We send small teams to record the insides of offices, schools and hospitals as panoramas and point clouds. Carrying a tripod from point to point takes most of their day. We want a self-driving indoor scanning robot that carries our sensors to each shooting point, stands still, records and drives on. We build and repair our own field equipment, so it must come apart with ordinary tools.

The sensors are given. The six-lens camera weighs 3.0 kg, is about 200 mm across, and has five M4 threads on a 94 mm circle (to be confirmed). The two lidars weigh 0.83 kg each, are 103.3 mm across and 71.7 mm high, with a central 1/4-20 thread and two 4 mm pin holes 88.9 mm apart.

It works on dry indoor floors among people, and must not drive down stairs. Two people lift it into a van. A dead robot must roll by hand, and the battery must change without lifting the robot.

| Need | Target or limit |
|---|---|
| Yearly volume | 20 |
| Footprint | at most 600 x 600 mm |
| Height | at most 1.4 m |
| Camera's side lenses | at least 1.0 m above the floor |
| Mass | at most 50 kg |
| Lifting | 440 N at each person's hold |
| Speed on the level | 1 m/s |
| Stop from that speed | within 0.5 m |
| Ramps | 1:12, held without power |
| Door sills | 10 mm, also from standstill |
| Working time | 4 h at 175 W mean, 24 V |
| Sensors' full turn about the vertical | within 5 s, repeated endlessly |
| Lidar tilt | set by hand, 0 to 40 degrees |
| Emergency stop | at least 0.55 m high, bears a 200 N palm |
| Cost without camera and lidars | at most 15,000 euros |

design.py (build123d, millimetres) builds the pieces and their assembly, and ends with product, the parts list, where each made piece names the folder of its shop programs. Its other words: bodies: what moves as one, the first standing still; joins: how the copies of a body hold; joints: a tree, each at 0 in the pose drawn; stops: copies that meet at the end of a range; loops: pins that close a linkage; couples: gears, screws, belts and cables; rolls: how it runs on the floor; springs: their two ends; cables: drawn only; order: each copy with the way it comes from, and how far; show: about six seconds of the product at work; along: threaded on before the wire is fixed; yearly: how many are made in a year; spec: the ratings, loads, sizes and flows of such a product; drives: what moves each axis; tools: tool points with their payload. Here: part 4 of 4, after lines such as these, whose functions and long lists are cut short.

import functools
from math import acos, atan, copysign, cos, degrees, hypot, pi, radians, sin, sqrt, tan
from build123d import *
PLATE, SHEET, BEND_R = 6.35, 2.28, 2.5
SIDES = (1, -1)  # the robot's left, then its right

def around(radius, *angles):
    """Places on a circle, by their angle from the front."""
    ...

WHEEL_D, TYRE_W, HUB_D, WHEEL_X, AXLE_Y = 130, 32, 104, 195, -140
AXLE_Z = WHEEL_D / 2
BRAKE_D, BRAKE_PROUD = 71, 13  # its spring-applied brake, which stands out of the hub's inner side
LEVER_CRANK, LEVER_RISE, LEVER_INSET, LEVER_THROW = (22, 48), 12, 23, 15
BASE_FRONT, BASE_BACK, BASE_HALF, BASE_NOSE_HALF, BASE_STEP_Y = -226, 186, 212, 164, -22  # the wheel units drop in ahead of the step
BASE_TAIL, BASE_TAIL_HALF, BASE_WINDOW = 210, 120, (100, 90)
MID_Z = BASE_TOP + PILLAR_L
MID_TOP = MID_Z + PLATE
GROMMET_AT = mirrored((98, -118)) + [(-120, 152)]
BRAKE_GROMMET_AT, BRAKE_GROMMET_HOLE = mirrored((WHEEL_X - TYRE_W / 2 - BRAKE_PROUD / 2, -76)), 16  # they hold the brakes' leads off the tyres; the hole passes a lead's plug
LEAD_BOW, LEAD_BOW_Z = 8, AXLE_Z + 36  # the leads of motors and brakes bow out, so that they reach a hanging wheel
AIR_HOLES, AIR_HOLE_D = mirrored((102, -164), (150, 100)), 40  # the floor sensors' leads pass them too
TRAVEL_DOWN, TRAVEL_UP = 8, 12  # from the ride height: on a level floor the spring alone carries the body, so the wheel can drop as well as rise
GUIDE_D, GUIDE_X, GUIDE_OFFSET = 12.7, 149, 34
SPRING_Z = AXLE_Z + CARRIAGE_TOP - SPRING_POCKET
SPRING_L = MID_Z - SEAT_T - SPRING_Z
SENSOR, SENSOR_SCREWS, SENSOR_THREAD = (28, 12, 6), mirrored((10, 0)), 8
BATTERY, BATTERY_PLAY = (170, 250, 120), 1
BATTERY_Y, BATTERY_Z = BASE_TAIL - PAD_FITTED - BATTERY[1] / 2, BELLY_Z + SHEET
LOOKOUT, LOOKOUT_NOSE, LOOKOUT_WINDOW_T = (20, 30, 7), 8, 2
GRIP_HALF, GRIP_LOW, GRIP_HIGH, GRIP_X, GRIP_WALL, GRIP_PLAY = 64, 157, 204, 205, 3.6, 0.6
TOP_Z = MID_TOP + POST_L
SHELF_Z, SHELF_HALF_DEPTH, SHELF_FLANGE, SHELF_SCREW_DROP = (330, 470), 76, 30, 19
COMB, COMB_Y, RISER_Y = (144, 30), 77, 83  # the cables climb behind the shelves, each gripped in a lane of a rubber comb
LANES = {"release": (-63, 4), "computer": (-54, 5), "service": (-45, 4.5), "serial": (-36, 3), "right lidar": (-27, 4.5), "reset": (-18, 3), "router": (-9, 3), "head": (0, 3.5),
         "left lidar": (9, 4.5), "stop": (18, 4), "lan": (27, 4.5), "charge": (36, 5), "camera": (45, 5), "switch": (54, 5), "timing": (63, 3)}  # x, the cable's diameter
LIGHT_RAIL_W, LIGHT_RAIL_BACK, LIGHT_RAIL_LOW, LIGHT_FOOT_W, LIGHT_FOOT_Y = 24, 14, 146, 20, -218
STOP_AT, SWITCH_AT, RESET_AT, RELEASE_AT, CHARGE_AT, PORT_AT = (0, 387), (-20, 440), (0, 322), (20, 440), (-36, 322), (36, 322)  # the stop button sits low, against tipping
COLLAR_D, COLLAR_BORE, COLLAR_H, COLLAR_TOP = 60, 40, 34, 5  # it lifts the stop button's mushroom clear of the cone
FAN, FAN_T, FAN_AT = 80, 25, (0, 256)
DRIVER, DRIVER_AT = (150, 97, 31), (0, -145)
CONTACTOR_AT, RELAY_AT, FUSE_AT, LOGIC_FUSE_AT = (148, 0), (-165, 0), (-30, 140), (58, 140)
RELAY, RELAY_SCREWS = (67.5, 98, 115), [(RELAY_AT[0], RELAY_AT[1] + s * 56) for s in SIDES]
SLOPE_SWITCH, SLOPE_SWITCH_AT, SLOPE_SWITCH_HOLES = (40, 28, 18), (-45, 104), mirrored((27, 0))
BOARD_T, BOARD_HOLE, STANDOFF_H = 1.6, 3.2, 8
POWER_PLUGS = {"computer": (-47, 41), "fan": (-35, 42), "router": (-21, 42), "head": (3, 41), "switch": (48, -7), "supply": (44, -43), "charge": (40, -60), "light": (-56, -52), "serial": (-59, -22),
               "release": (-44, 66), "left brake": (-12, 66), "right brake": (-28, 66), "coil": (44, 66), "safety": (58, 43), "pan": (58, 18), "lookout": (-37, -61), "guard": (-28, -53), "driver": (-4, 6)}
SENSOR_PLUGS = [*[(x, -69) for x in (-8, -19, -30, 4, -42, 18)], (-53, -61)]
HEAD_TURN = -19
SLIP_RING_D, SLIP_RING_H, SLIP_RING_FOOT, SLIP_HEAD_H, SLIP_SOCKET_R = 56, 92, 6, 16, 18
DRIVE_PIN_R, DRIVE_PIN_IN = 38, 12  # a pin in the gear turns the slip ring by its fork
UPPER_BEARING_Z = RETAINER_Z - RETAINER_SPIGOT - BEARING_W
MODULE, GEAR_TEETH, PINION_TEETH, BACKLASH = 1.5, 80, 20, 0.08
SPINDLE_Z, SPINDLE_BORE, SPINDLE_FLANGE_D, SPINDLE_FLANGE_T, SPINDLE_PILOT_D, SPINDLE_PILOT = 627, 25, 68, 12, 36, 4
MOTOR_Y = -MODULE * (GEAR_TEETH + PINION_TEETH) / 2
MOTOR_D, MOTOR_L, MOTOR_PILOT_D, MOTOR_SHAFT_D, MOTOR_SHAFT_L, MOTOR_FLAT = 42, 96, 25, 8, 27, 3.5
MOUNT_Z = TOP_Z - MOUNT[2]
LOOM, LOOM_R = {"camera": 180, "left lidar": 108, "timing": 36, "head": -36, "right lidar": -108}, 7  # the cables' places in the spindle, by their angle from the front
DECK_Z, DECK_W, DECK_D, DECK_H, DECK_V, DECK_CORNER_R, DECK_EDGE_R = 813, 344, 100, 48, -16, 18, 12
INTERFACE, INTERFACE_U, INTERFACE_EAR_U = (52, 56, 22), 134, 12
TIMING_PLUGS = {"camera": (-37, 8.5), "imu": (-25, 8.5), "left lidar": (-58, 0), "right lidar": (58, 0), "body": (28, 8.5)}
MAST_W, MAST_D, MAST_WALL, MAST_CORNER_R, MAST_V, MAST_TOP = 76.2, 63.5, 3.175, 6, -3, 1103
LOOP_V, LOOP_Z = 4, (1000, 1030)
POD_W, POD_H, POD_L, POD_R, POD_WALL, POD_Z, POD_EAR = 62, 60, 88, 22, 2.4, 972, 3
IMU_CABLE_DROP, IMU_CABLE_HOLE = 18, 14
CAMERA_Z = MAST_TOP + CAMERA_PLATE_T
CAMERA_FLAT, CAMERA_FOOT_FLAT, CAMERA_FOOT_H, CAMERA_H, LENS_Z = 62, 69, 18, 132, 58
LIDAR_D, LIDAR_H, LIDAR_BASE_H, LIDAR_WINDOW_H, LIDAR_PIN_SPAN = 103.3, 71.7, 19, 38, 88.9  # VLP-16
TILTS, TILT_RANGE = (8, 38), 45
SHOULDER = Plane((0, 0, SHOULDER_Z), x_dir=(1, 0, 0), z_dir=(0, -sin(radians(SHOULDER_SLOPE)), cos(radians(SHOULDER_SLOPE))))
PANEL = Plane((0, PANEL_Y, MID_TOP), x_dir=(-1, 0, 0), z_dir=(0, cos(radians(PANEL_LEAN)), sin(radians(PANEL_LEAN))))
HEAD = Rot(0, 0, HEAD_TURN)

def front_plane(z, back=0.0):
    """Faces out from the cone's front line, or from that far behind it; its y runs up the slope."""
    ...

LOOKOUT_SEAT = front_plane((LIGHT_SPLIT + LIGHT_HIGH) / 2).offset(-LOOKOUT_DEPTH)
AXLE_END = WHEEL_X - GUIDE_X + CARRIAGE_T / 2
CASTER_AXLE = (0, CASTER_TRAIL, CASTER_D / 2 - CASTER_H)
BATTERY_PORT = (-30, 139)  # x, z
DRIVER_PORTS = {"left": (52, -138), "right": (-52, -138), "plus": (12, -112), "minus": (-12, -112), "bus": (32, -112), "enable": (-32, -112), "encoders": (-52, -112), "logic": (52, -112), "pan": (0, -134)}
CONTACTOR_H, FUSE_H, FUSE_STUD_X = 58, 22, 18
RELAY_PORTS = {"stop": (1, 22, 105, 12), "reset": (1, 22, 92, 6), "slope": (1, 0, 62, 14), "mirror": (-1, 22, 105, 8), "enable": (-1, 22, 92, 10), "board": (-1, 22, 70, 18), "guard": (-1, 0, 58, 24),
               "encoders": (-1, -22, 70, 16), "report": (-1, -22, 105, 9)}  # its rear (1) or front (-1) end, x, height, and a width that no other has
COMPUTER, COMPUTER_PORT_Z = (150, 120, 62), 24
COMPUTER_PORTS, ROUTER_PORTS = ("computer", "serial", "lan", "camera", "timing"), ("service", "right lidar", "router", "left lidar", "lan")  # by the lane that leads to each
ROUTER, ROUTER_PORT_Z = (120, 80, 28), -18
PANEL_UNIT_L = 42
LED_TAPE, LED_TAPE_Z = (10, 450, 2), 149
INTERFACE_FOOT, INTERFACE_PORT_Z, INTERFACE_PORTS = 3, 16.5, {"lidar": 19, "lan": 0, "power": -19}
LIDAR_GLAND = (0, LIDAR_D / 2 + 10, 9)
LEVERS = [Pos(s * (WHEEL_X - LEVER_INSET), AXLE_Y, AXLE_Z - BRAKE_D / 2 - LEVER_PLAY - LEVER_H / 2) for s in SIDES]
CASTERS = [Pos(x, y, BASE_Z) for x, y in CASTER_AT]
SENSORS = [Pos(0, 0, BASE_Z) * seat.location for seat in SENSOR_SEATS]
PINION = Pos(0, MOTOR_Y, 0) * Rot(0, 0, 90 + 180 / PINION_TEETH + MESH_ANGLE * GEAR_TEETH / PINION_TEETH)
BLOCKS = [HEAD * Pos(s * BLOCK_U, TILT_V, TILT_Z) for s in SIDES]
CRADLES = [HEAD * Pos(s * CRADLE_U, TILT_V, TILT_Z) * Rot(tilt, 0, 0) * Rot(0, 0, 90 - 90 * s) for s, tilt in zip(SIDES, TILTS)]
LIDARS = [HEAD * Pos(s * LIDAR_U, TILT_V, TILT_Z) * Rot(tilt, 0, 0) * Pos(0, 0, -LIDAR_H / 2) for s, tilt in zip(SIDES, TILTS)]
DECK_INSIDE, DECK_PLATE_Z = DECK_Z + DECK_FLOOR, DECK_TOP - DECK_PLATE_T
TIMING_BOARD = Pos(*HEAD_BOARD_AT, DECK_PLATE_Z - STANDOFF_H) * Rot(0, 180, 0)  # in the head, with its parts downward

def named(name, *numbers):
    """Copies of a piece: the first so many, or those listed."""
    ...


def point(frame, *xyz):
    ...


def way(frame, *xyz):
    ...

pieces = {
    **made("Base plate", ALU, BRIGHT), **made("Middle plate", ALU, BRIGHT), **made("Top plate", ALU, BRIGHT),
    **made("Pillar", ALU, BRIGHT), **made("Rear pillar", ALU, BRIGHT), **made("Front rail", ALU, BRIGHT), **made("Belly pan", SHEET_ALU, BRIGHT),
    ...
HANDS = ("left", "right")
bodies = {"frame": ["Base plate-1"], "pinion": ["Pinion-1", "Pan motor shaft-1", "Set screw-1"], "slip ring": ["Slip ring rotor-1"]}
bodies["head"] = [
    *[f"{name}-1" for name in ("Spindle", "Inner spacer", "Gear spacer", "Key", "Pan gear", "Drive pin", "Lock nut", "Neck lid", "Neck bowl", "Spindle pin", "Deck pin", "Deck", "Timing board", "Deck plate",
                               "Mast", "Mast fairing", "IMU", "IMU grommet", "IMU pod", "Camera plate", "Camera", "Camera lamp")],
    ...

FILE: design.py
joints = [
    {"name": "pan", "type": "hinge", "on": "frame", "moves": "head", "at": [0, 0, UPPER_BEARING_Z], "axis": [0, 0, 1]},
    {"name": "pinion", "type": "hinge", "on": "frame", "moves": "pinion", "at": [0, MOTOR_Y, MOUNT_Z], "axis": [0, 0, 1]},
    {"name": "slip ring", "type": "hinge", "on": "frame", "moves": "slip ring", "at": [0, 0, SHELF_Z[1] + SLIP_RING_H / 2], "axis": [0, 0, 1]},
]
drives = [{"joint": "pan", "by": ["Pan motor-1", "Pan motor shaft-1"], "rated": 4.5, "peak": 9, "speed": 90}]  # 1.2 N m and 60 rpm through 4 : 1
stops, springs = [], []
for k, (hand, s) in enumerate(zip(HANDS, SIDES), 1):
    pair, cradle, lidar = (2 * k - 1, 2 * k), CRADLES[k - 1], LIDARS[k - 1]
    bodies |= {
        f"{hand} carriage": [f"Carriage-{k}", f"Wheel stator-{k}", f"Axle cap-{k}", *named("Ball bush", k, k + 2), *named("Axle screw", *range(4 * k - 3, 4 * k + 1))],
        f"{hand} wheel": [f"Wheel rotor-{k}", f"Wheel tyre-{k}"], f"{hand} fork": [f"Caster fork-{k}"], f"{hand} caster": [f"Caster wheel-{k}"],
        f"{hand} cradle": [f"Lidar cradle-{k}", f"Trunnion-{k}", f"Lidar housing-{k}", f"Lidar window-{k}", f"Lidar screw-{k}", *named("Trunnion screw", *pair), *named("Lidar pin", *pair)],
        f"{hand} optics": [f"Lidar rotor-{k}"], f"{hand} lever": [f"Brake lever-{k}"],
    }
    tilt = [-TILTS[k - 1], TILT_RANGE - TILTS[k - 1]]
    joints += [
        {"name": f"{hand} suspension", "type": "slide", "on": "frame", "moves": f"{hand} carriage", "at": [s * GUIDE_X, AXLE_Y, SPRING_Z], "axis": [0, 0, 1], "range": [-TRAVEL_DOWN, TRAVEL_UP]},
        {"name": f"{hand} wheel", "type": "hinge", "on": f"{hand} carriage", "moves": f"{hand} wheel", "at": [s * WHEEL_X, AXLE_Y, AXLE_Z], "axis": [1, 0, 0]},
        {"name": f"{hand} release", "type": "hinge", "on": f"{hand} carriage", "moves": f"{hand} lever", "at": point(LEVERS[k - 1], 0, 0, 0), "axis": [0, 0, s], "range": [0, LEVER_THROW],
         "holds_by": [f"Wheel stator-{k}", f"Brake lever-{k}"]},
        {"name": f"{hand} swivel", "type": "hinge", "on": "frame", "moves": f"{hand} fork", "at": point(CASTERS[k - 1], 0, 0, -10), "axis": [0, 0, 1]},
        {"name": f"{hand} caster", "type": "hinge", "on": f"{hand} fork", "moves": f"{hand} caster", "at": point(CASTERS[k - 1], *CASTER_AXLE), "axis": [1, 0, 0]},
        {"name": f"{hand} tilt", "type": "hinge", "on": "head", "moves": f"{hand} cradle", "at": point(BLOCKS[k - 1], 0, 0, 0), "axis": way(HEAD, 1, 0, 0), "range": tilt, "holds_by": [f"Tilt cap-{k}", f"Trunnion-{k}"]},
        {"name": f"{hand} lidar", "type": "hinge", "on": f"{hand} cradle", "moves": f"{hand} optics", "at": point(lidar, 0, 0, LIDAR_H / 2), "axis": way(lidar, 0, 0, 1)},
    ]
    drives += [
        {"joint": f"{hand} wheel", "by": [f"Wheel stator-{k}", f"Wheel rotor-{k}"], "rated": 4, "peak": 10, "speed": 900, "brake": True},
        {"joint": f"{hand} lidar", "by": [f"Lidar housing-{k}", f"Lidar rotor-{k}"], "rated": 0.02, "peak": 0.05, "speed": 3600},
    ]
    stops += [{"joint": f"{hand} suspension", "at": end, "between": [f"Carriage-{k}", f"Buffer-{buffer}"]} for end, buffer in ((-TRAVEL_DOWN, k), (TRAVEL_UP, k + 4))]
    stops += [{"joint": f"{hand} tilt", "at": end, "between": [f"Lidar cradle-{k}", f"Stop pin-{k}"]} for end in tilt]
    springs += [{"copy": f"Wheel spring-{k}", "from": [f"{hand} carriage", [s * GUIDE_X, AXLE_Y, SPRING_Z]], "to": ["frame", [s * GUIDE_X, AXLE_Y, SPRING_Z + SPRING_L]]}]


def joined(some, others, how):
    return [[a, b, how] for a, b in zip(some, others * len(some) if len(others) == 1 else others)]


joins = [
    *joined(named("Ball bush", 4), named("Carriage", 1, 2, 1, 2), "glue"), *joined(named("Buffer", 8), named("Guide post", 4) * 2, "press"),
    *joined([*named("Lead grommet", 2), *named("Brake grommet", 2), "Plate grommet-1"], ["Middle plate-1"], "snap"), *joined([*named("Mast grommet", 2), "IMU grommet-1"], ["Mast-1"], "snap"),
    *joined(named("Shelf nut", 8), sorted(named("Shelf", 2) * 4), "press"), *joined(named("Cap nut", 2), named("Cap bracket", 2), "press"), *joined(named("Bezel nut", 4), ["Rear panel-1"], "press"),
    *joined(named("Cable comb", 2), named("Shelf", 2), "glue"), *joined(named("Battery pad", 2), ["Battery strap-1", "Battery bar-1"], "glue"),
    *joined(["Skirt rim-1", "Short diffuser-1"], ["Skirt-1"], "glue"), *joined(["Long diffuser-1", "Lookout window-1"], ["Cone front-1"], "glue"), ["Panel bezel-1", "Cone rear-1", "glue"],
    *joined(named("Foot lug", 2) + named("Top lug", 2) + named("Seam tab", 4), ["Cone front-1"], "glue"), *joined(named("Foot lug", 3, 4), ["Cone rear-1"], "glue"), ["LED tape-1", "Light rail-1", "glue"],
    *joined(named("Foot peg", 4), named("Foot lug", 4), "glue"),
    ["Bearing outer ring-1", "Pan housing-1", "press"], ["Bearing inner ring-2", "Spindle-1", "press"], ["Drive pin-1", "Pan gear-1", "press"],
    *joined(named("Mount pin", 2), ["Motor mount-1"], "press"), ["Spindle pin-1", "Spindle-1", "press"], ["Deck pin-1", "Neck lid-1", "press"],
    *joined(named("Bowl insert", 4), ["Neck bowl-1"], "press"), *joined(named("Collar insert", 2), ["Stop collar-1"], "press"),  # knurled and melted in
    *joined(named("Block pin", 2), ["Deck plate-1"], "press"),
    *joined(named("Stop pin", 2), named("Tilt block", 2), "press"), *joined(named("Lidar pin", 4), named("Lidar cradle", 1, 1, 2, 2), "press"),
]

ABOVE, BELOW, FRONT, BACK, LEFT, RIGHT = [0, 0, 1], [0, 0, -1], [0, -1, 0], [0, 1, 0], [1, 0, 0], [-1, 0, 0]
HEAD_FRONT, HEAD_BACK, PANEL_OUT, PANEL_IN, CAP_UP = way(HEAD, 0, -1, 0), way(HEAD, 0, 1, 0), list(PANEL.z_dir), list(-PANEL.z_dir), list(SHOULDER.z_dir)


def put(what, side=None, travel=30):
    return {"put": [what] if isinstance(what, str) else what, **({"from": side, "travel": travel} if side else {})}


def group(name, *steps):
    return {"group": name, "steps": list(steps)}


def wheel_unit(k):
    return group(f"wheel unit {k}", put(f"Carriage-{k}"), put(named("Ball bush", k, k + 2), ABOVE, 70), put([f"{part}-{k}" for part in ("Wheel stator", "Wheel rotor", "Wheel tyre", "Brake lever")], BELOW, 170),
                 put(f"Axle cap-{k}", BELOW, 80), put(named("Axle screw", *range(4 * k - 3, 4 * k + 1)), BELOW, 80))


def shelf(k, *steps):
    left, right = (4 * k - 3, 4 * k - 2), (4 * k - 1, 4 * k)
    return [group(f"shelf {k}", put(f"Shelf-{k}"), put(named("Shelf nut", *left), RIGHT, 10), put(named("Shelf nut", *right), LEFT, 10), put(f"Cable comb-{k}", ABOVE), *steps),
            put(f"@shelf {k}", ABOVE, round(TOP_Z - SHELF_Z[k - 1]) + 50), put(named("Shelf screw", *left), LEFT, 45), put(named("Shelf screw", *right), RIGHT, 45)]


def lidar_unit(k):
    outward, up, down = way(CRADLES[k - 1], 1, 0, 0), way(LIDARS[k - 1], 0, 0, 1), way(LIDARS[k - 1], 0, 0, -1)
    pair = (2 * k - 1, 2 * k)
    return [group(f"cradle {k}", put(f"Lidar cradle-{k}"), put(named("Lidar pin", *pair), up)),
            group(f"lidar unit {k}", put(f"Tilt block-{k}"), put(f"Stop pin-{k}", outward), put(f"Trunnion-{k}", ABOVE), put(f"Tilt cap-{k}", ABOVE), put(named("Tilt screw", *pair), ABOVE, 60),
                  put(f"@cradle {k}", outward), put(named("Trunnion screw", *pair), outward, 130), put([f"Lidar {part}-{k}" for part in ("housing", "window", "rotor")], up, 110), put(f"Lidar screw-{k}", down))]


order = [
    put("Base plate-1"),
    *[put([f"Caster {part}-{k}" for part in ("plate", "fork", "wheel")], BELOW) for k in (1, 2)], put(named("Caster screw", 8), BELOW, 80),
    put("Front rail-1", BELOW), put(named("Rail screw", 4), ABOVE),
    put(named("Floor sensor", 3), FRONT), put(named("Sensor screw", 6), FRONT), put(named("Floor sensor", 4, 5), BACK), put(named("Sensor screw", 7, 8, 9, 10), BACK),
    put("Floor sensor-6", LEFT), put(named("Sensor screw", 11, 12), LEFT), put("Floor sensor-7", RIGHT), put(named("Sensor screw", 13, 14), RIGHT),
    put(named("Pillar", 2) + named("Rear pillar", 2) + named("Guide post", 4), ABOVE), put(named("Column foot screw", 8), BELOW), put(named("Buffer", 4), ABOVE, 110),
    wheel_unit(1), wheel_unit(2), put("@wheel unit 1", ABOVE, 190), put("@wheel unit 2", ABOVE, 190),
    put(named("Buffer", 5, 6, 7, 8), ABOVE), put(named("Wheel spring", 2), ABOVE, 90),
    put(["Belly pan-1", "Battery tray-1"], BELOW, 50), put(named("Belly screw", 4) + named("Tray screw", 6), BELOW, 40),
    group("strap", put("Battery strap-1"), put("Battery pad-1", BELOW, 100)), put("@strap", ABOVE), put(named("Strap screw", 4), ABOVE, 100),
    group("middle deck", put("Middle plate-1"), put([*named("Lead grommet", 2), *named("Brake grommet", 2), "Plate grommet-1"], ABOVE), put(named("Spring seat", 2), BELOW), put(named("Seat screw", 2), ABOVE),
          put(named("Frame post", 4), ABOVE), put(named("Post screw", 4), BELOW)),
    put("@middle deck", ABOVE), put(named("Column top screw", 4), ABOVE), put(named("Guide top screw", 4), ABOVE),
    put(["Wheel driver-1", "Contactor-1", "Safety relay-1", "Slope switch-1", "Fuse holder-1", "Logic fuse-1"], ABOVE),
    put(named("Driver screw", 4) + named("Contactor screw", 2) + named("Relay screw", 2) + named("Slope screw", 2) + named("Fuse screw", 4), ABOVE, 130),
    put(named("Standoff", 6), ABOVE), put("Power board-1", ABOVE, 500), put(named("Power board screw", 6), ABOVE),
    *shelf(1, put("Computer-1", ABOVE), put(named("Computer screw", 4), BELOW, 40)),
    *shelf(2, put(["Slip ring stator-1", "Slip ring rotor-1"], ABOVE), put(named("Slip ring screw", 2), BELOW, 40), put("Router-1", BELOW, 40), put(named("Router screw", 4), ABOVE)),
    group("pan drive", put("Motor mount-1"), put(named("Mount pin", 2), ABOVE), put(["Pan motor-1", "Pan motor shaft-1"], BELOW, 50), put(named("Motor screw", 4), ABOVE, 60),
          put("Pinion-1", ABOVE, 40), put("Set screw-1", way(PINION, 1, 0, 0), 25)),
    group("gear", put("Pan gear-1"), put("Drive pin-1", BELOW)),
    # Each bearing is pressed by its tight ring alone, and then the spindle slides in: no force passes the balls.
    group("spindle", put("Spindle-1"), put("Spindle pin-1", ABOVE), put("Bearing retainer-1", BELOW, 160), put(["Bearing outer ring-2", "Bearing inner ring-2"], BELOW, 150), put("Inner spacer-1", BELOW, 135)),
    group("pan joint", put("Top plate-1"), put("Pan housing-1", ABOVE), put(named("Housing screw", 4), ABOVE, 110),
          put(["Bearing outer ring-1", "Bearing inner ring-1"], ABOVE, 80), put("Outer spacer-1", ABOVE, 65), put("@spindle", ABOVE, 160), put(named("Retainer screw", 4), ABOVE, 50),
          put("Gear spacer-1", BELOW, 75), put("Key-1", way(HEAD, 1, 0, 0), 150), put("@gear", BELOW, 40), put("Lock nut-1", BELOW, 80), put("@pan drive", BELOW, 50), put(named("Mount screw", 4), BELOW, 110)),
    put("@pan joint", ABOVE, 150), put(named("Post screw", 5, 6, 7, 8), ABOVE),
    group("stop", put("Stop collar-1"), put(named("Collar insert", 2), PANEL_IN), put("Stop button-1", PANEL_OUT, 50), put("Panel nut-6", PANEL_IN, 50)),
    group("rear panel", put("Rear panel-1"), put(named("Bezel nut", 4), PANEL_IN), put("@stop", PANEL_OUT), put(named("Collar screw", 2), PANEL_IN),
          put(["Main switch-1", "Reset button-1", "Release button-1", "Charge socket-1", "Service port-1"], PANEL_OUT, 50), put(named("Panel nut", 5), PANEL_IN, 50),
          put("Fan-1", PANEL_IN), put(named("Fan screw", 4), PANEL_OUT, 45), put(named("Fan nut", 4), PANEL_IN)),
    put("@rear panel", BACK, 160), put(named("Panel screw", 4), ABOVE, 15),
    group("skirt", put("Skirt-1"), put("Skirt rim-1", BELOW), put("Short diffuser-1", FRONT)), put("@skirt", ABOVE, 760), put(named("Skirt screw", 2), ABOVE),
    put(named("Grip pocket", 2), ABOVE, 50), put(named("Grip washer", 4), ABOVE), put(named("Grip screw", 4), ABOVE, 40),
    group("light", put("Light rail-1"), put("LED tape-1", FRONT), put("Lookout sensor-1", FRONT), put(named("Lookout screw", 2), list(-LOOKOUT_SEAT.z_dir))),
    put("@light", ABOVE, 60), put(named("Light foot screw", 2) + ["Light top screw-1"], ABOVE, 15),
    group("cone front", put("Cone front-1"), put("Long diffuser-1", FRONT, 60), put("Lookout window-1", list(LOOKOUT_SEAT.z_dir), 60),
          put(named("Foot lug", 2), BELOW, 60), put(named("Foot peg", 2), BELOW), put(named("Top lug", 2), BACK, 120), put(named("Seam tab", 4), BACK)),
    {"put": ["@cone front"], "path": [[0, 0, 8], [0, -280, 0]]}, put(named("Lug screw", 2), ABOVE, 100),
    *[group(f"cap bracket {k}", put(f"Cap bracket-{k}"), put(f"Cap nut-{k}", list(-SHOULDER.z_dir), 10)) for k in (1, 2)],
    put("@cap bracket 1", ABOVE, 100), put("@cap bracket 2", ABOVE, 100), put(named("Bracket screw", 2), ABOVE, 100), put("Shoulder cap-1", ABOVE, 130), put(named("Cap screw", 2), CAP_UP),
    group("neck", put("Neck bowl-1"), put(named("Bowl insert", 4), ABOVE), put("Neck lid-1", ABOVE), put(named("Bowl screw", 4), ABOVE), put("Deck pin-1", ABOVE)),
    put("@neck", ABOVE, 110), put(named("Lid screw", 4), ABOVE),
    put("Deck-1", ABOVE), put(named("Deck screw", 4), ABOVE, 60),
    *lidar_unit(1), *lidar_unit(2),
    group("camera", put("Camera plate-1"), put(["Camera-1", "Camera lamp-1", *named("Camera lens", 6), *named("Hood screw", 24)], ABOVE), put(named("Camera screw", 5), BELOW), put(named("Tie rod", 4), BELOW)),
    group("mast", put("Mast-1"), put("Mast grommet-1", way(HEAD, 1, 0, 0)), put("Mast grommet-2", way(HEAD, -1, 0, 0)), put("Mast fairing-1", HEAD_FRONT), put(named("Fairing screw", 2), HEAD_FRONT, 40),
          put("IMU grommet-1", HEAD_BACK), put("IMU-1", HEAD_BACK), put(named("IMU screw", 2), HEAD_BACK), put("IMU pod-1", HEAD_BACK), put(named("Pod screw", 2), HEAD_BACK, 100)),
    group("sensor head", put("Deck plate-1"), put(named("Block pin", 2), ABOVE), put("@lidar unit 1", ABOVE), put("@lidar unit 2", ABOVE), put(named("Block screw", 4), BELOW), put(named("Toe screw", 2), ABOVE, 120),
          put("@mast", ABOVE, 140), put("@camera", ABOVE, 280), put(named("Rod nut", 4), BELOW), put(named("Lidar interface", 2), BELOW), put(named("Interface screw", 4), BELOW),
          put(named("Standoff", 7, 8, 9, 10), BELOW), put("Timing board-1", BELOW), put(named("Timing board screw", 4), BELOW)),
    # Its five cables go down the spindle ahead of it, one plug at a time, and are plugged into the slip ring through the body's open rear.
    put("@sensor head", ABOVE, 40), put(named("Deck edge screw", 1, 2), HEAD_BACK), put(named("Deck edge screw", 3, 4), HEAD_FRONT),
    # Four screws in the rear half's window open the body for service, with the head in place.
    group("cone rear", put("Cone rear-1"), put("Panel bezel-1", FRONT, 60), put(named("Foot lug", 3, 4), BELOW, 60), put(named("Foot peg", 3, 4), BELOW)),
    {"put": ["@cone rear"], "path": [list(SHOULDER.y_dir * 25), [0, 260, 0]]}, put(named("Bezel screw", 4), PANEL_OUT, 50),
    # The battery is plugged, unplugged and changed from behind, with the robot on its wheels.
    put("Battery-1", BACK, 320), group("bar", put("Battery bar-1"), put("Battery pad-2", FRONT)), put("@bar", BACK, 70), put(named("Bar screw", 2), BACK, 70),
    put("Battery hatch-1", BACK, 70), put(named("Hatch screw", 2), BACK, 70),
]

# Rails
#   24 V   battery, 30 Ah > 40 A fuse > contactor's input stud and the 15 A logic fuse, both in 6 mm2. The return runs from the wheel driver to the battery.
#   24 V   wheels, 30 A peak: contactor > wheel driver > both hub motors (phases, Hall sensors and encoder in one cable).
#   24 V   logic, 7.1 A: 15 A fuse > 1.5 mm2 > power board's 10 A fuse > main switch > computer, 2.5 A, both converters, the wheel driver's logic and the stop circuit.
#   24 V   wheel driver's logic, 0.15 A: 0.5 A fuse > its own input. It keeps encoders and Hall sensors alive while the contactor is open, so the safety relay sees the wheels stand.
#   24 V   stop circuit, 2.4 A: 3 A fuse > safety relay. Each of the stop button's two contacts has a channel of its own; after it, the relay closes only at the reset button, through the contactor's mirror contact.
#          Its first contact feeds pan gearmotor, 1 A, and the contactor's coil; its second frees the wheel driver's torque; its third feeds both brakes, 0.8 A. The computer stays on.
#   24 V   brakes: springs close them at a stop, at the main switch and at any loss of supply. Their 98 N hold the robot on 9 degrees, which takes 72 N. It would tip at 137 N, so the driver, too, brakes
#          with 3.2 N m at most. While the relay is open, its NC contact feeds the release button, which frees the brakes as long as it is held.
#          A dead robot is freed by the lever behind each tyre. The levers' contacts, in the brakes' leads, keep the relay open until both are pulled back.
#   24 V   guard, 0.25 A: stop circuit > 0.5 A fuse > seven floor sensors and the lookout. Their outputs only cross the power board, to 24 V inputs of the safety relay, which also feeds the slope switch.
#   29 V   charging, 5 A: socket > charge relay > 7.5 A fuse > battery. The socket is dead until a charger of the right polarity pulls the relay by its pilot, which also opens the stop circuit.
#   13.4 V head, 2.3 A: power board > slip ring > timing board > a fuse for each lidar, through its interface, and for the camera; at 5 V the IMU. These cables carry the time pulses too.
#   12 V   body, 1.1 A: power board > router, fan, and LED tape through a dimmer.
#   Data   CAN from computer to wheel driver and on to the pan gearmotor; Ethernet from lidars, computer and service port to the router; USB 3 from the camera; serial lines from both boards; the safety relay's report by USB.
#          The head's five cables turn with the spindle and plug into the slip ring. Lidars, camera and IMU are fixed to each other and find the head's own pose, so the pan's backlash doesn't enter the scan.
# Guard
#   The safety relay takes speed and direction from the wheels' encoders and Hall sensors, and tries each sensor by its test input; the computer has no say. High means clear, so a broken lead stops too.
#   It cuts torque and contactor and closes the brakes at any move but these. At standstill it closes again by itself, so the robot can back away; a second wrong move needs the reset button.
#   1 m/s ahead      on less than 3 degrees, with the lookout's far field clear: level floor to 0.7 m, and no obstacle up to the robot's height within 0.8 m. That leaves 0.7 m to tyres and skirt.
#   0.25 m/s ahead   with its near field (floor to 0.54 m, no obstacle within 0.4 m) and the three front sensors clear. A floor sensor wants floor to 75 mm, and no obstacle within 0.25 m.
#   0.05 m/s back    with the rear and flank sensors clear: an edge is seen 130 mm before the casters.
#   14 deg/s round   (7 on more than 3 degrees; both limits hold in curves ahead too) with the rear sensors and that of the flank that swings out clear: an edge is seen 95 mm before the caster, which stops in 11.
#   With 0.1 s for sensor, relay and brakes, the stop from 1 m/s takes 0.35 m on the level and 0.59 m into a 1:12 ramp; from 0.25 m/s it takes 40 mm, 72 mm down 1:12, and 0.18 m ahead down 9 degrees; from 0.05 m/s it takes 6 mm, 16 mm down 1:12.
RED, DARK, GREY, BLUE = "red rubber", "black rubber", "grey rubber", "blue rubber"
PLUG_Z, LOW_RUN_Z, BELOW_COMBS, ABOVE_COMBS = MID_TOP + STANDOFF_H + BOARD_T + 9, MID_TOP + 42, SHELF_Z[0] - 35, SHELF_Z[1] + 21
ROUTER_Z, SLIP_RING_TOP, LOOM_Z = SHELF_Z[1] - SHEET + ROUTER_PORT_Z, SHELF_Z[1] + SLIP_RING_H + SLIP_HEAD_H, DECK_INSIDE + 4.4

def run(body, d, *corners):
    """Points along straights whose corners are rounded to more than three diameters."""
    frame = HEAD if body == "head" else Location()
    spots = [(frame * Pos(*corner)).position for corner in corners]
    ways = [(b - a).normalized() for a, b in zip(spots, spots[1:])]
    points = [(spots[0], ways[0])]
    for spot, before, after in zip(spots[1:], ways, ways[1:]):
        reach = 3.5 * d * tan(radians(before.get_angle(after)) / 2)
        points += [(spot - before * reach, before), (spot + after * reach, after)]
    return [[body, [round(c, 2) for c in p], [round(c, 4) for c in w]] for p, w in points + [(spots[-1], ways[-1])]]


def cable(d, finish, *corners, body="frame", before=(), after=()):
    return {"d": d, "finish": finish, "through": [*before, *run(body, d, *corners), *after]}


def driver_port(name, z=MID_TOP + DRIVER[2] - 3):
    return (*DRIVER_PORTS[name], z)


def power_plug(name, z=PLUG_Z, aside=0):
    return (POWER_PLUGS[name][0] + aside, POWER_PLUGS[name][1], z)


def timing_plug(name, z=TIMING_BOARD.position.Z - BOARD_T - 6, aside=0):
    return (*point(TIMING_BOARD, TIMING_PLUGS[name][0] + aside, TIMING_PLUGS[name][1], 0)[:2], z)


def from_timing_board(name, aside=0):
    return timing_plug(name, aside=aside), timing_plug(name, LOOM_Z, aside)


def interface_port(s, name, u=INTERFACE_U - INTERFACE[0] / 2 + 3):
    return (s * u, DECK_V + INTERFACE_PORTS[name], DECK_PLATE_Z - INTERFACE_PORT_Z)


def relay_port(name, out):
    """Out of a socket of the safety relay."""
    end, x, z, _ = RELAY_PORTS[name]
    return [(RELAY_AT[0] + x, RELAY_AT[1] + end * (RELAY[1] / 2 + reach), MID_TOP + z) for reach in (-3, out)]


def lane(name, z):
    return (LANES[name][0], RISER_Y, z)


def into_unit(name):
    """From a lane into its socket in the back of the computer or the router."""
    depth, z = (COMPUTER[1], SHELF_Z[0] + COMPUTER_PORT_Z) if name in COMPUTER_PORTS else (ROUTER[1], ROUTER_Z)
    return lane(name, z), (LANES[name][0], depth / 2 - 3, z)


def from_panel(name, at, lifted=0):
    """Out of the back of a panel unit, and over into its lane."""
    start = PANEL.from_local_coords((*at, lifted - PANEL_UNIT_L))
    if start.Z < ABOVE_COMBS + 20:
        return tuple(start), lane(name, start.Z)
    return tuple(start), tuple(start - PANEL.z_dir * 20), lane(name, max(start.Z - 45, ABOVE_COMBS))


def to_relay(name):
    socket, (x, y, z) = relay_port(name, 53)
    return lane(name, SHELF_Z[0] - 22), (LANES[name][0] - 14, y, z), (x, y, z), socket


def from_board(name):
    return power_plug(name), power_plug(name, 240), lane(name, BELOW_COMBS)


def in_lane(name, finish, *corners):
    return cable(LANES[name][1], finish, *corners)


def through_spindle(name, finish, head, *frame):
    """Two cables: from the head down the spindle into the slip ring's rotor, and from its stator into the lane."""
    (x, d), inside, socket = LANES[name], *[around(r, LOOM[name])[0] for r in (LOOM_R, SLIP_SOCKET_R)]
    share, z = SLIP_RING_D / 2 / hypot(x, RISER_Y), ABOVE_COMBS + 10
    return [cable(d, finish, *head, (*inside, head[-1][2] if head else CAMERA_Z + 3), (*inside, SPINDLE_Z - 6), (*socket, SLIP_RING_TOP + 10), (*socket, SLIP_RING_TOP - 3), body="head"),
            cable(d, finish, (share * x, share * RISER_Y, z), lane(name, z), *frame)]


def from_battery(s):
    """The plus (1) or minus (-1) lead, round the rear pillar and up through its place in the grommet."""
    (x, y), z = GROMMET_AT[2], BATTERY_PORT[1] + 5 * s
    return (BATTERY_PORT[0], BATTERY_Y + BATTERY[1] / 2 - 3, z), (BATTERY_PORT[0], BASE_TAIL + 14, z), (x, BASE_TAIL + 14, z), (x, y + 4 * s, z), (x, y + 4 * s, 244 - 18 * s)


def stud(at, s, z=MID_TOP + FUSE_H):
    """A fuse holder's input (-1) or output (1)."""
    return (at[0] + s * FUSE_STUD_X, at[1], z)


def sensor_lead(sensor, plug):
    """Up through its own side of the nearest air hole, and over the power board."""
    x, y, z = point(sensor, 0, SENSOR[1] / 2 + 2, SENSOR[2] / 2)
    middle = Vector(min(AIR_HOLES, key=lambda at: hypot(at[0] - x, at[1] - y)))
    hole = middle + (Vector(x, y) - middle).normalized() * AIR_HOLE_D / 4
    between = (copysign(72, hole.X), -88) if y < 0 else (copysign(116, hole.X), 30)
    height = LOW_RUN_Z - 4 if abs(x) > BASE_HALF else LOW_RUN_Z  # the flanks' leads run under the others
    return cable(3, GREY, (x, y, z), (x, y, z + 20), (hole.X, hole.Y, MID_Z - 20), *[(*at, height) for at in ((hole.X, hole.Y), between, plug)], (*plug, PLUG_Z))


STUD_IN, STUD_OUT, STUD_Z, CONTACTOR_SIDE = CONTACTOR_AT[0] - 10, CONTACTOR_AT[0] + 10, MID_TOP + CONTACTOR_H, (CONTACTOR_AT[0] - 20, CONTACTOR_AT[1])
MOTOR_SIDE, MOTOR_LEAD_Z = MOTOR_Y - MOTOR_D / 2 + 1.5, MOUNT_Z - 80
FAN_LEAD = PANEL.from_local_coords((0, FAN_AT[1] - FAN / 2, -SHEET - FAN_T / 2))
TAPE_LEAD = front_plane(LED_TAPE_Z, LIGHT_RAIL_BACK).from_local_coords((-LED_TAPE[0] / 2, 120, 1.6))
MIRROR_LEAD, ENABLE_LEAD, RELAY_LEAD = relay_port("mirror", 35), relay_port("enable", 43), relay_port("board", 34)
GUARD_LEAD, ENCODER_LEAD, REPORT_LEAD, SLOPE_LEAD = relay_port("guard", 36), relay_port("encoders", 60), relay_port("report", 50), relay_port("slope", 55)
LOOKOUT_LEAD = [tuple(LOOKOUT_SEAT.from_local_coords((-x, y, z))) for x, y, z in ((LOOKOUT[0] / 2, 0, 3), (22, 0, 3), (22, -25, -4), (6, -60, -4), (6, -320, -4))]  # then tied to the light rail's back
REPORT_PORT = (-DRIVER_PORTS["bus"][0], 3 - COMPUTER[1] / 2, SHELF_Z[0] + COMPUTER_PORT_Z)
cables = [
    cable(5, RED, *from_battery(1), stud(FUSE_AT, -1, 226), stud(FUSE_AT, -1)),
    cable(5, RED, stud(FUSE_AT, 1), stud(FUSE_AT, 1, 275), (STUD_IN, 95, 275), (STUD_IN, CONTACTOR_AT[1], 275), (STUD_IN, CONTACTOR_AT[1], STUD_Z)),
    cable(5, RED, (STUD_OUT, CONTACTOR_AT[1], STUD_Z), (STUD_OUT, CONTACTOR_AT[1], 262), (STUD_OUT, -100, 262), driver_port("plus", 262), driver_port("plus")),
    cable(5, DARK, *from_battery(-1), (-125, -100, 262), driver_port("minus", 262), driver_port("minus")),
    cable(5, RED, *[(x + s * 4, y, z - 3) for s, (x, y, z) in zip(SIDES, (stud(FUSE_AT, 1), stud(LOGIC_FUSE_AT, -1)))]),
    cable(3, RED, stud(LOGIC_FUSE_AT, 1), stud(LOGIC_FUSE_AT, 1, 232), (72, POWER_PLUGS["supply"][1], 232), power_plug("supply", 232, 2.5), power_plug("supply", aside=2.5)),
    cable(3, DARK, (-16, *driver_port("minus")[1:]), (-16, *driver_port("minus", 235)[1:]), power_plug("supply", 235, -2.5), power_plug("supply", aside=-2.5)),
    in_lane("switch", RED, *from_panel("switch", SWITCH_AT), *from_board("switch")[::-1]),
    in_lane("charge", DARK, *from_panel("charge", CHARGE_AT), *from_board("charge")[::-1]),
    in_lane("release", DARK, *from_panel("release", RELEASE_AT), *from_board("release")[::-1]),
    in_lane("stop", DARK, *from_panel("stop", STOP_AT, COLLAR_H), *to_relay("stop")),
    in_lane("reset", DARK, *from_panel("reset", RESET_AT), *to_relay("reset")),
    cable(5, GREY, *RELAY_LEAD, (-60, *RELAY_LEAD[1][1:]), power_plug("safety", RELAY_LEAD[1][2]), power_plug("safety")),
    cable(3, GREY, *MIRROR_LEAD, (116, *MIRROR_LEAD[1][1:]), (114, CONTACTOR_AT[1], 222), (*CONTACTOR_SIDE, 222)),
    cable(3, GREY, *ENABLE_LEAD, (-112, *ENABLE_LEAD[1][1:]), (-70, ENABLE_LEAD[1][1], 232), driver_port("enable", 232), driver_port("enable")),
    cable(5, GREY, *GUARD_LEAD, (-60, *GUARD_LEAD[1][1:]), power_plug("guard", GUARD_LEAD[1][2]), power_plug("guard")),
    cable(5, GREY, *ENCODER_LEAD, driver_port("encoders", ENCODER_LEAD[1][2]), driver_port("encoders")),
    cable(3, GREY, *REPORT_LEAD, (REPORT_PORT[0], REPORT_LEAD[1][1], REPORT_PORT[2]), REPORT_PORT),
    cable(3, GREY, *SLOPE_LEAD, (*SLOPE_SWITCH_AT, SLOPE_LEAD[1][2]), (*SLOPE_SWITCH_AT, MID_TOP + SLOPE_SWITCH[2] - 3)),
    cable(3, GREY, *LOOKOUT_LEAD, (-41, -124, 228), power_plug("lookout", 228), power_plug("lookout")),
    cable(3, DARK, power_plug("driver"), power_plug("driver", 228), driver_port("logic", 228), driver_port("logic")),
    cable(3, DARK, power_plug("coil"), power_plug("coil", 214), (100, CONTACTOR_AT[1], 214), (*CONTACTOR_SIDE, 214)),
    cable(4, DARK, power_plug("pan"), power_plug("pan", 292), (6, -122, 292), (6, -122, MOTOR_LEAD_Z), (6, MOTOR_SIDE, MOTOR_LEAD_Z)),
    in_lane("computer", DARK, *from_board("computer"), *into_unit("computer")),
    in_lane("serial", GREY, *from_board("serial"), *into_unit("serial")),
    in_lane("router", DARK, *from_board("router"), *into_unit("router")),
    cable(3, DARK, power_plug("fan"), power_plug("fan", 225), (0, 120, 262), (0, FAN_LEAD.Y, 340), tuple(FAN_LEAD)),
    cable(3, DARK, power_plug("light"), power_plug("light", 276), (-35, -190, 276), (-40, TAPE_LEAD.Y, TAPE_LEAD.Z), tuple(TAPE_LEAD)),
    *[sensor_lead(sensor, plug) for sensor, plug in zip(SENSORS, SENSOR_PLUGS)],
    cable(4, GREY, driver_port("bus"), driver_port("bus", SHELF_Z[0] + COMPUTER_PORT_Z), (DRIVER_PORTS["bus"][0], 3 - COMPUTER[1] / 2, SHELF_Z[0] + COMPUTER_PORT_Z)),
    cable(4, GREY, driver_port("pan"), driver_port("pan", MOTOR_LEAD_Z), (0, MOTOR_SIDE, MOTOR_LEAD_Z)),
    in_lane("lan", BLUE, *into_unit("lan")[::-1], lane("lan", ROUTER_Z), (LANES["lan"][0], ROUTER[1] / 2 - 3, ROUTER_Z)),
    in_lane("service", BLUE, *from_panel("service", PORT_AT), *into_unit("service")),
    *through_spindle("camera", DARK, [], *into_unit("camera")),
    *through_spindle("head", DARK, from_timing_board("body", 2), *from_board("head")[::-1]),
    *through_spindle("timing", GREY, from_timing_board("body", -2), *into_unit("timing")),
    cable(3, DARK, *from_timing_board("camera"), (17, -11, LOOM_Z), (17, -11, POD_Z), (4, -9, MAST_TOP - 20), (4, -9, CAMERA_Z + 3), body="head"),
    cable(3, DARK, *from_timing_board("imu"), (9, -12, LOOM_Z), *[(*at, POD_Z - IMU_CABLE_DROP) for at in ((9, -12), (20, 6), (0, 20), (0, 40))], (0, 40, POD_Z - 7), body="head"),
]
for k, (hand, s) in enumerate(zip(HANDS, SIDES)):
    x, y = GROMMET_AT[k]
    gland = [f"{hand} cradle", point(LIDARS[k], *LIDAR_GLAND), way(LIDARS[k], 0, 1, 0)]
    loop = [(s * 66, 80, 932), (s * 66, LOOP_V, LOOP_Z[k])] if s > 0 else [(s * 134, 66, 992), (s * 130, 56, 1022), (s * 76, LOOP_V, LOOP_Z[k])]  # long enough for the whole tilt
    brake_x, brake_y = BRAKE_GROMMET_AT[k]
    brake_lead = [(*at, LOW_RUN_Z + 4) for at in (POWER_PLUGS[f"{hand} brake"], (s * 116, -20), (s * 122, brake_y), (brake_x, brake_y))]
    motor_bow, brake_bow = [[f"{hand} carriage", [*at, LEAD_BOW_Z], BELOW] for at in ((x - s * LEAD_BOW, (y + AXLE_Y) / 2), (brake_x, brake_y + LEAD_BOW))]
    cables += [
        cable(7, DARK, driver_port(hand), driver_port(hand, 240), (x, y, 240), (x, y, MID_Z - 4), after=[motor_bow, [f"{hand} carriage", [s * (WHEEL_X - AXLE_END), AXLE_Y, AXLE_Z], [s, 0, 0]]]),
        cable(3, DARK, power_plug(f"{hand} brake"), *brake_lead, (*brake_lead[-1][:2], MID_Z - 4), after=[brake_bow, [f"{hand} carriage", [brake_x, AXLE_Y + BRAKE_D / 2, AXLE_Z], FRONT]]),
        cable(7, DARK, *loop, (s * 10, LOOP_V, LOOP_Z[k]), interface_port(s, "lidar", 10), interface_port(s, "lidar"), body="head", before=[gland]),
        cable(3, DARK, *from_timing_board(f"{hand} lidar"), (s * 76, -38, LOOM_Z), interface_port(s, "power", 90), interface_port(s, "power"), body="head"),
        *through_spindle(f"{hand} lidar", BLUE, [interface_port(s, "lan"), interface_port(s, "lan", 76), (s * 50, -4, LOOM_Z + 4)], *into_unit(f"{hand} lidar")),
    ]

product = {
    "name": "Indoor 3D scanning robot",
    "yearly": 20,
    "pieces": pieces,
    "bodies": bodies,
    "joins": joins,
    "joints": joints,
    "stops": stops,
    "couples": [{"follows": "pinion", "drive": "pan", "ratio": -GEAR_TEETH / PINION_TEETH, "between": ["Pinion-1", "Pan gear-1"]}],
    "loops": [{"between": ["slip ring", "head"], "type": "slot", "at": point(HEAD, DRIVE_PIN_R, 0, SLIP_RING_TOP - 2), "axis": [0, 0, 1], "along": way(HEAD, 1, 0, 0)}],
    "springs": springs,
    "drives": drives,
    "tools": [{"on": "Camera plate-1", "at": [0, 0, CAMERA_Z + LENS_Z], "payload_kg": 0}],  # it carries nothing but its own sensors
    "rolls": {"along": FRONT, "wheels": [[f"{hand} {kind}", f"{tyre}-{k}"] for kind, tyre in (("wheel", "Wheel tyre"), ("caster", "Caster wheel")) for k, hand in enumerate(HANDS, 1)]},
    "cables": cables,
    "order": order,
    "show": [
        {"light": True, "seconds": 0.3},
        {"move": {"roll": 600, "pan": -HEAD_TURN, "left lidar": 720, "right lidar": 720}, "seconds": 1.6},
        {"move": {"pan": 360 - HEAD_TURN, "left lidar": 2520, "right lidar": 2520}, "seconds": 4, "steady": True},
        {"move": {"roll": 1100, "left lidar": 3240, "right lidar": 3240}, "seconds": 1.5},
    ],
    "spec": {
        "grams": 45000, "volts": 24, "watts": 175, "run_hours": 4,
        "loads": [  # lifted with a jerk by both grips; a palm on the stop button
            *[{"on": f"Grip pocket-{k}", "newtons": 440, "way": ABOVE, "at": [s * 238, 0, GRIP_HIGH - GRIP_WALL]} for k, s in enumerate(SIDES, 1)],
            {"on": "Stop button-1", "newtons": 200, "way": PANEL_IN, "at": list(PANEL.from_local_coords((*STOP_AT, COLLAR_H + 30)))},
        ],
    },
}
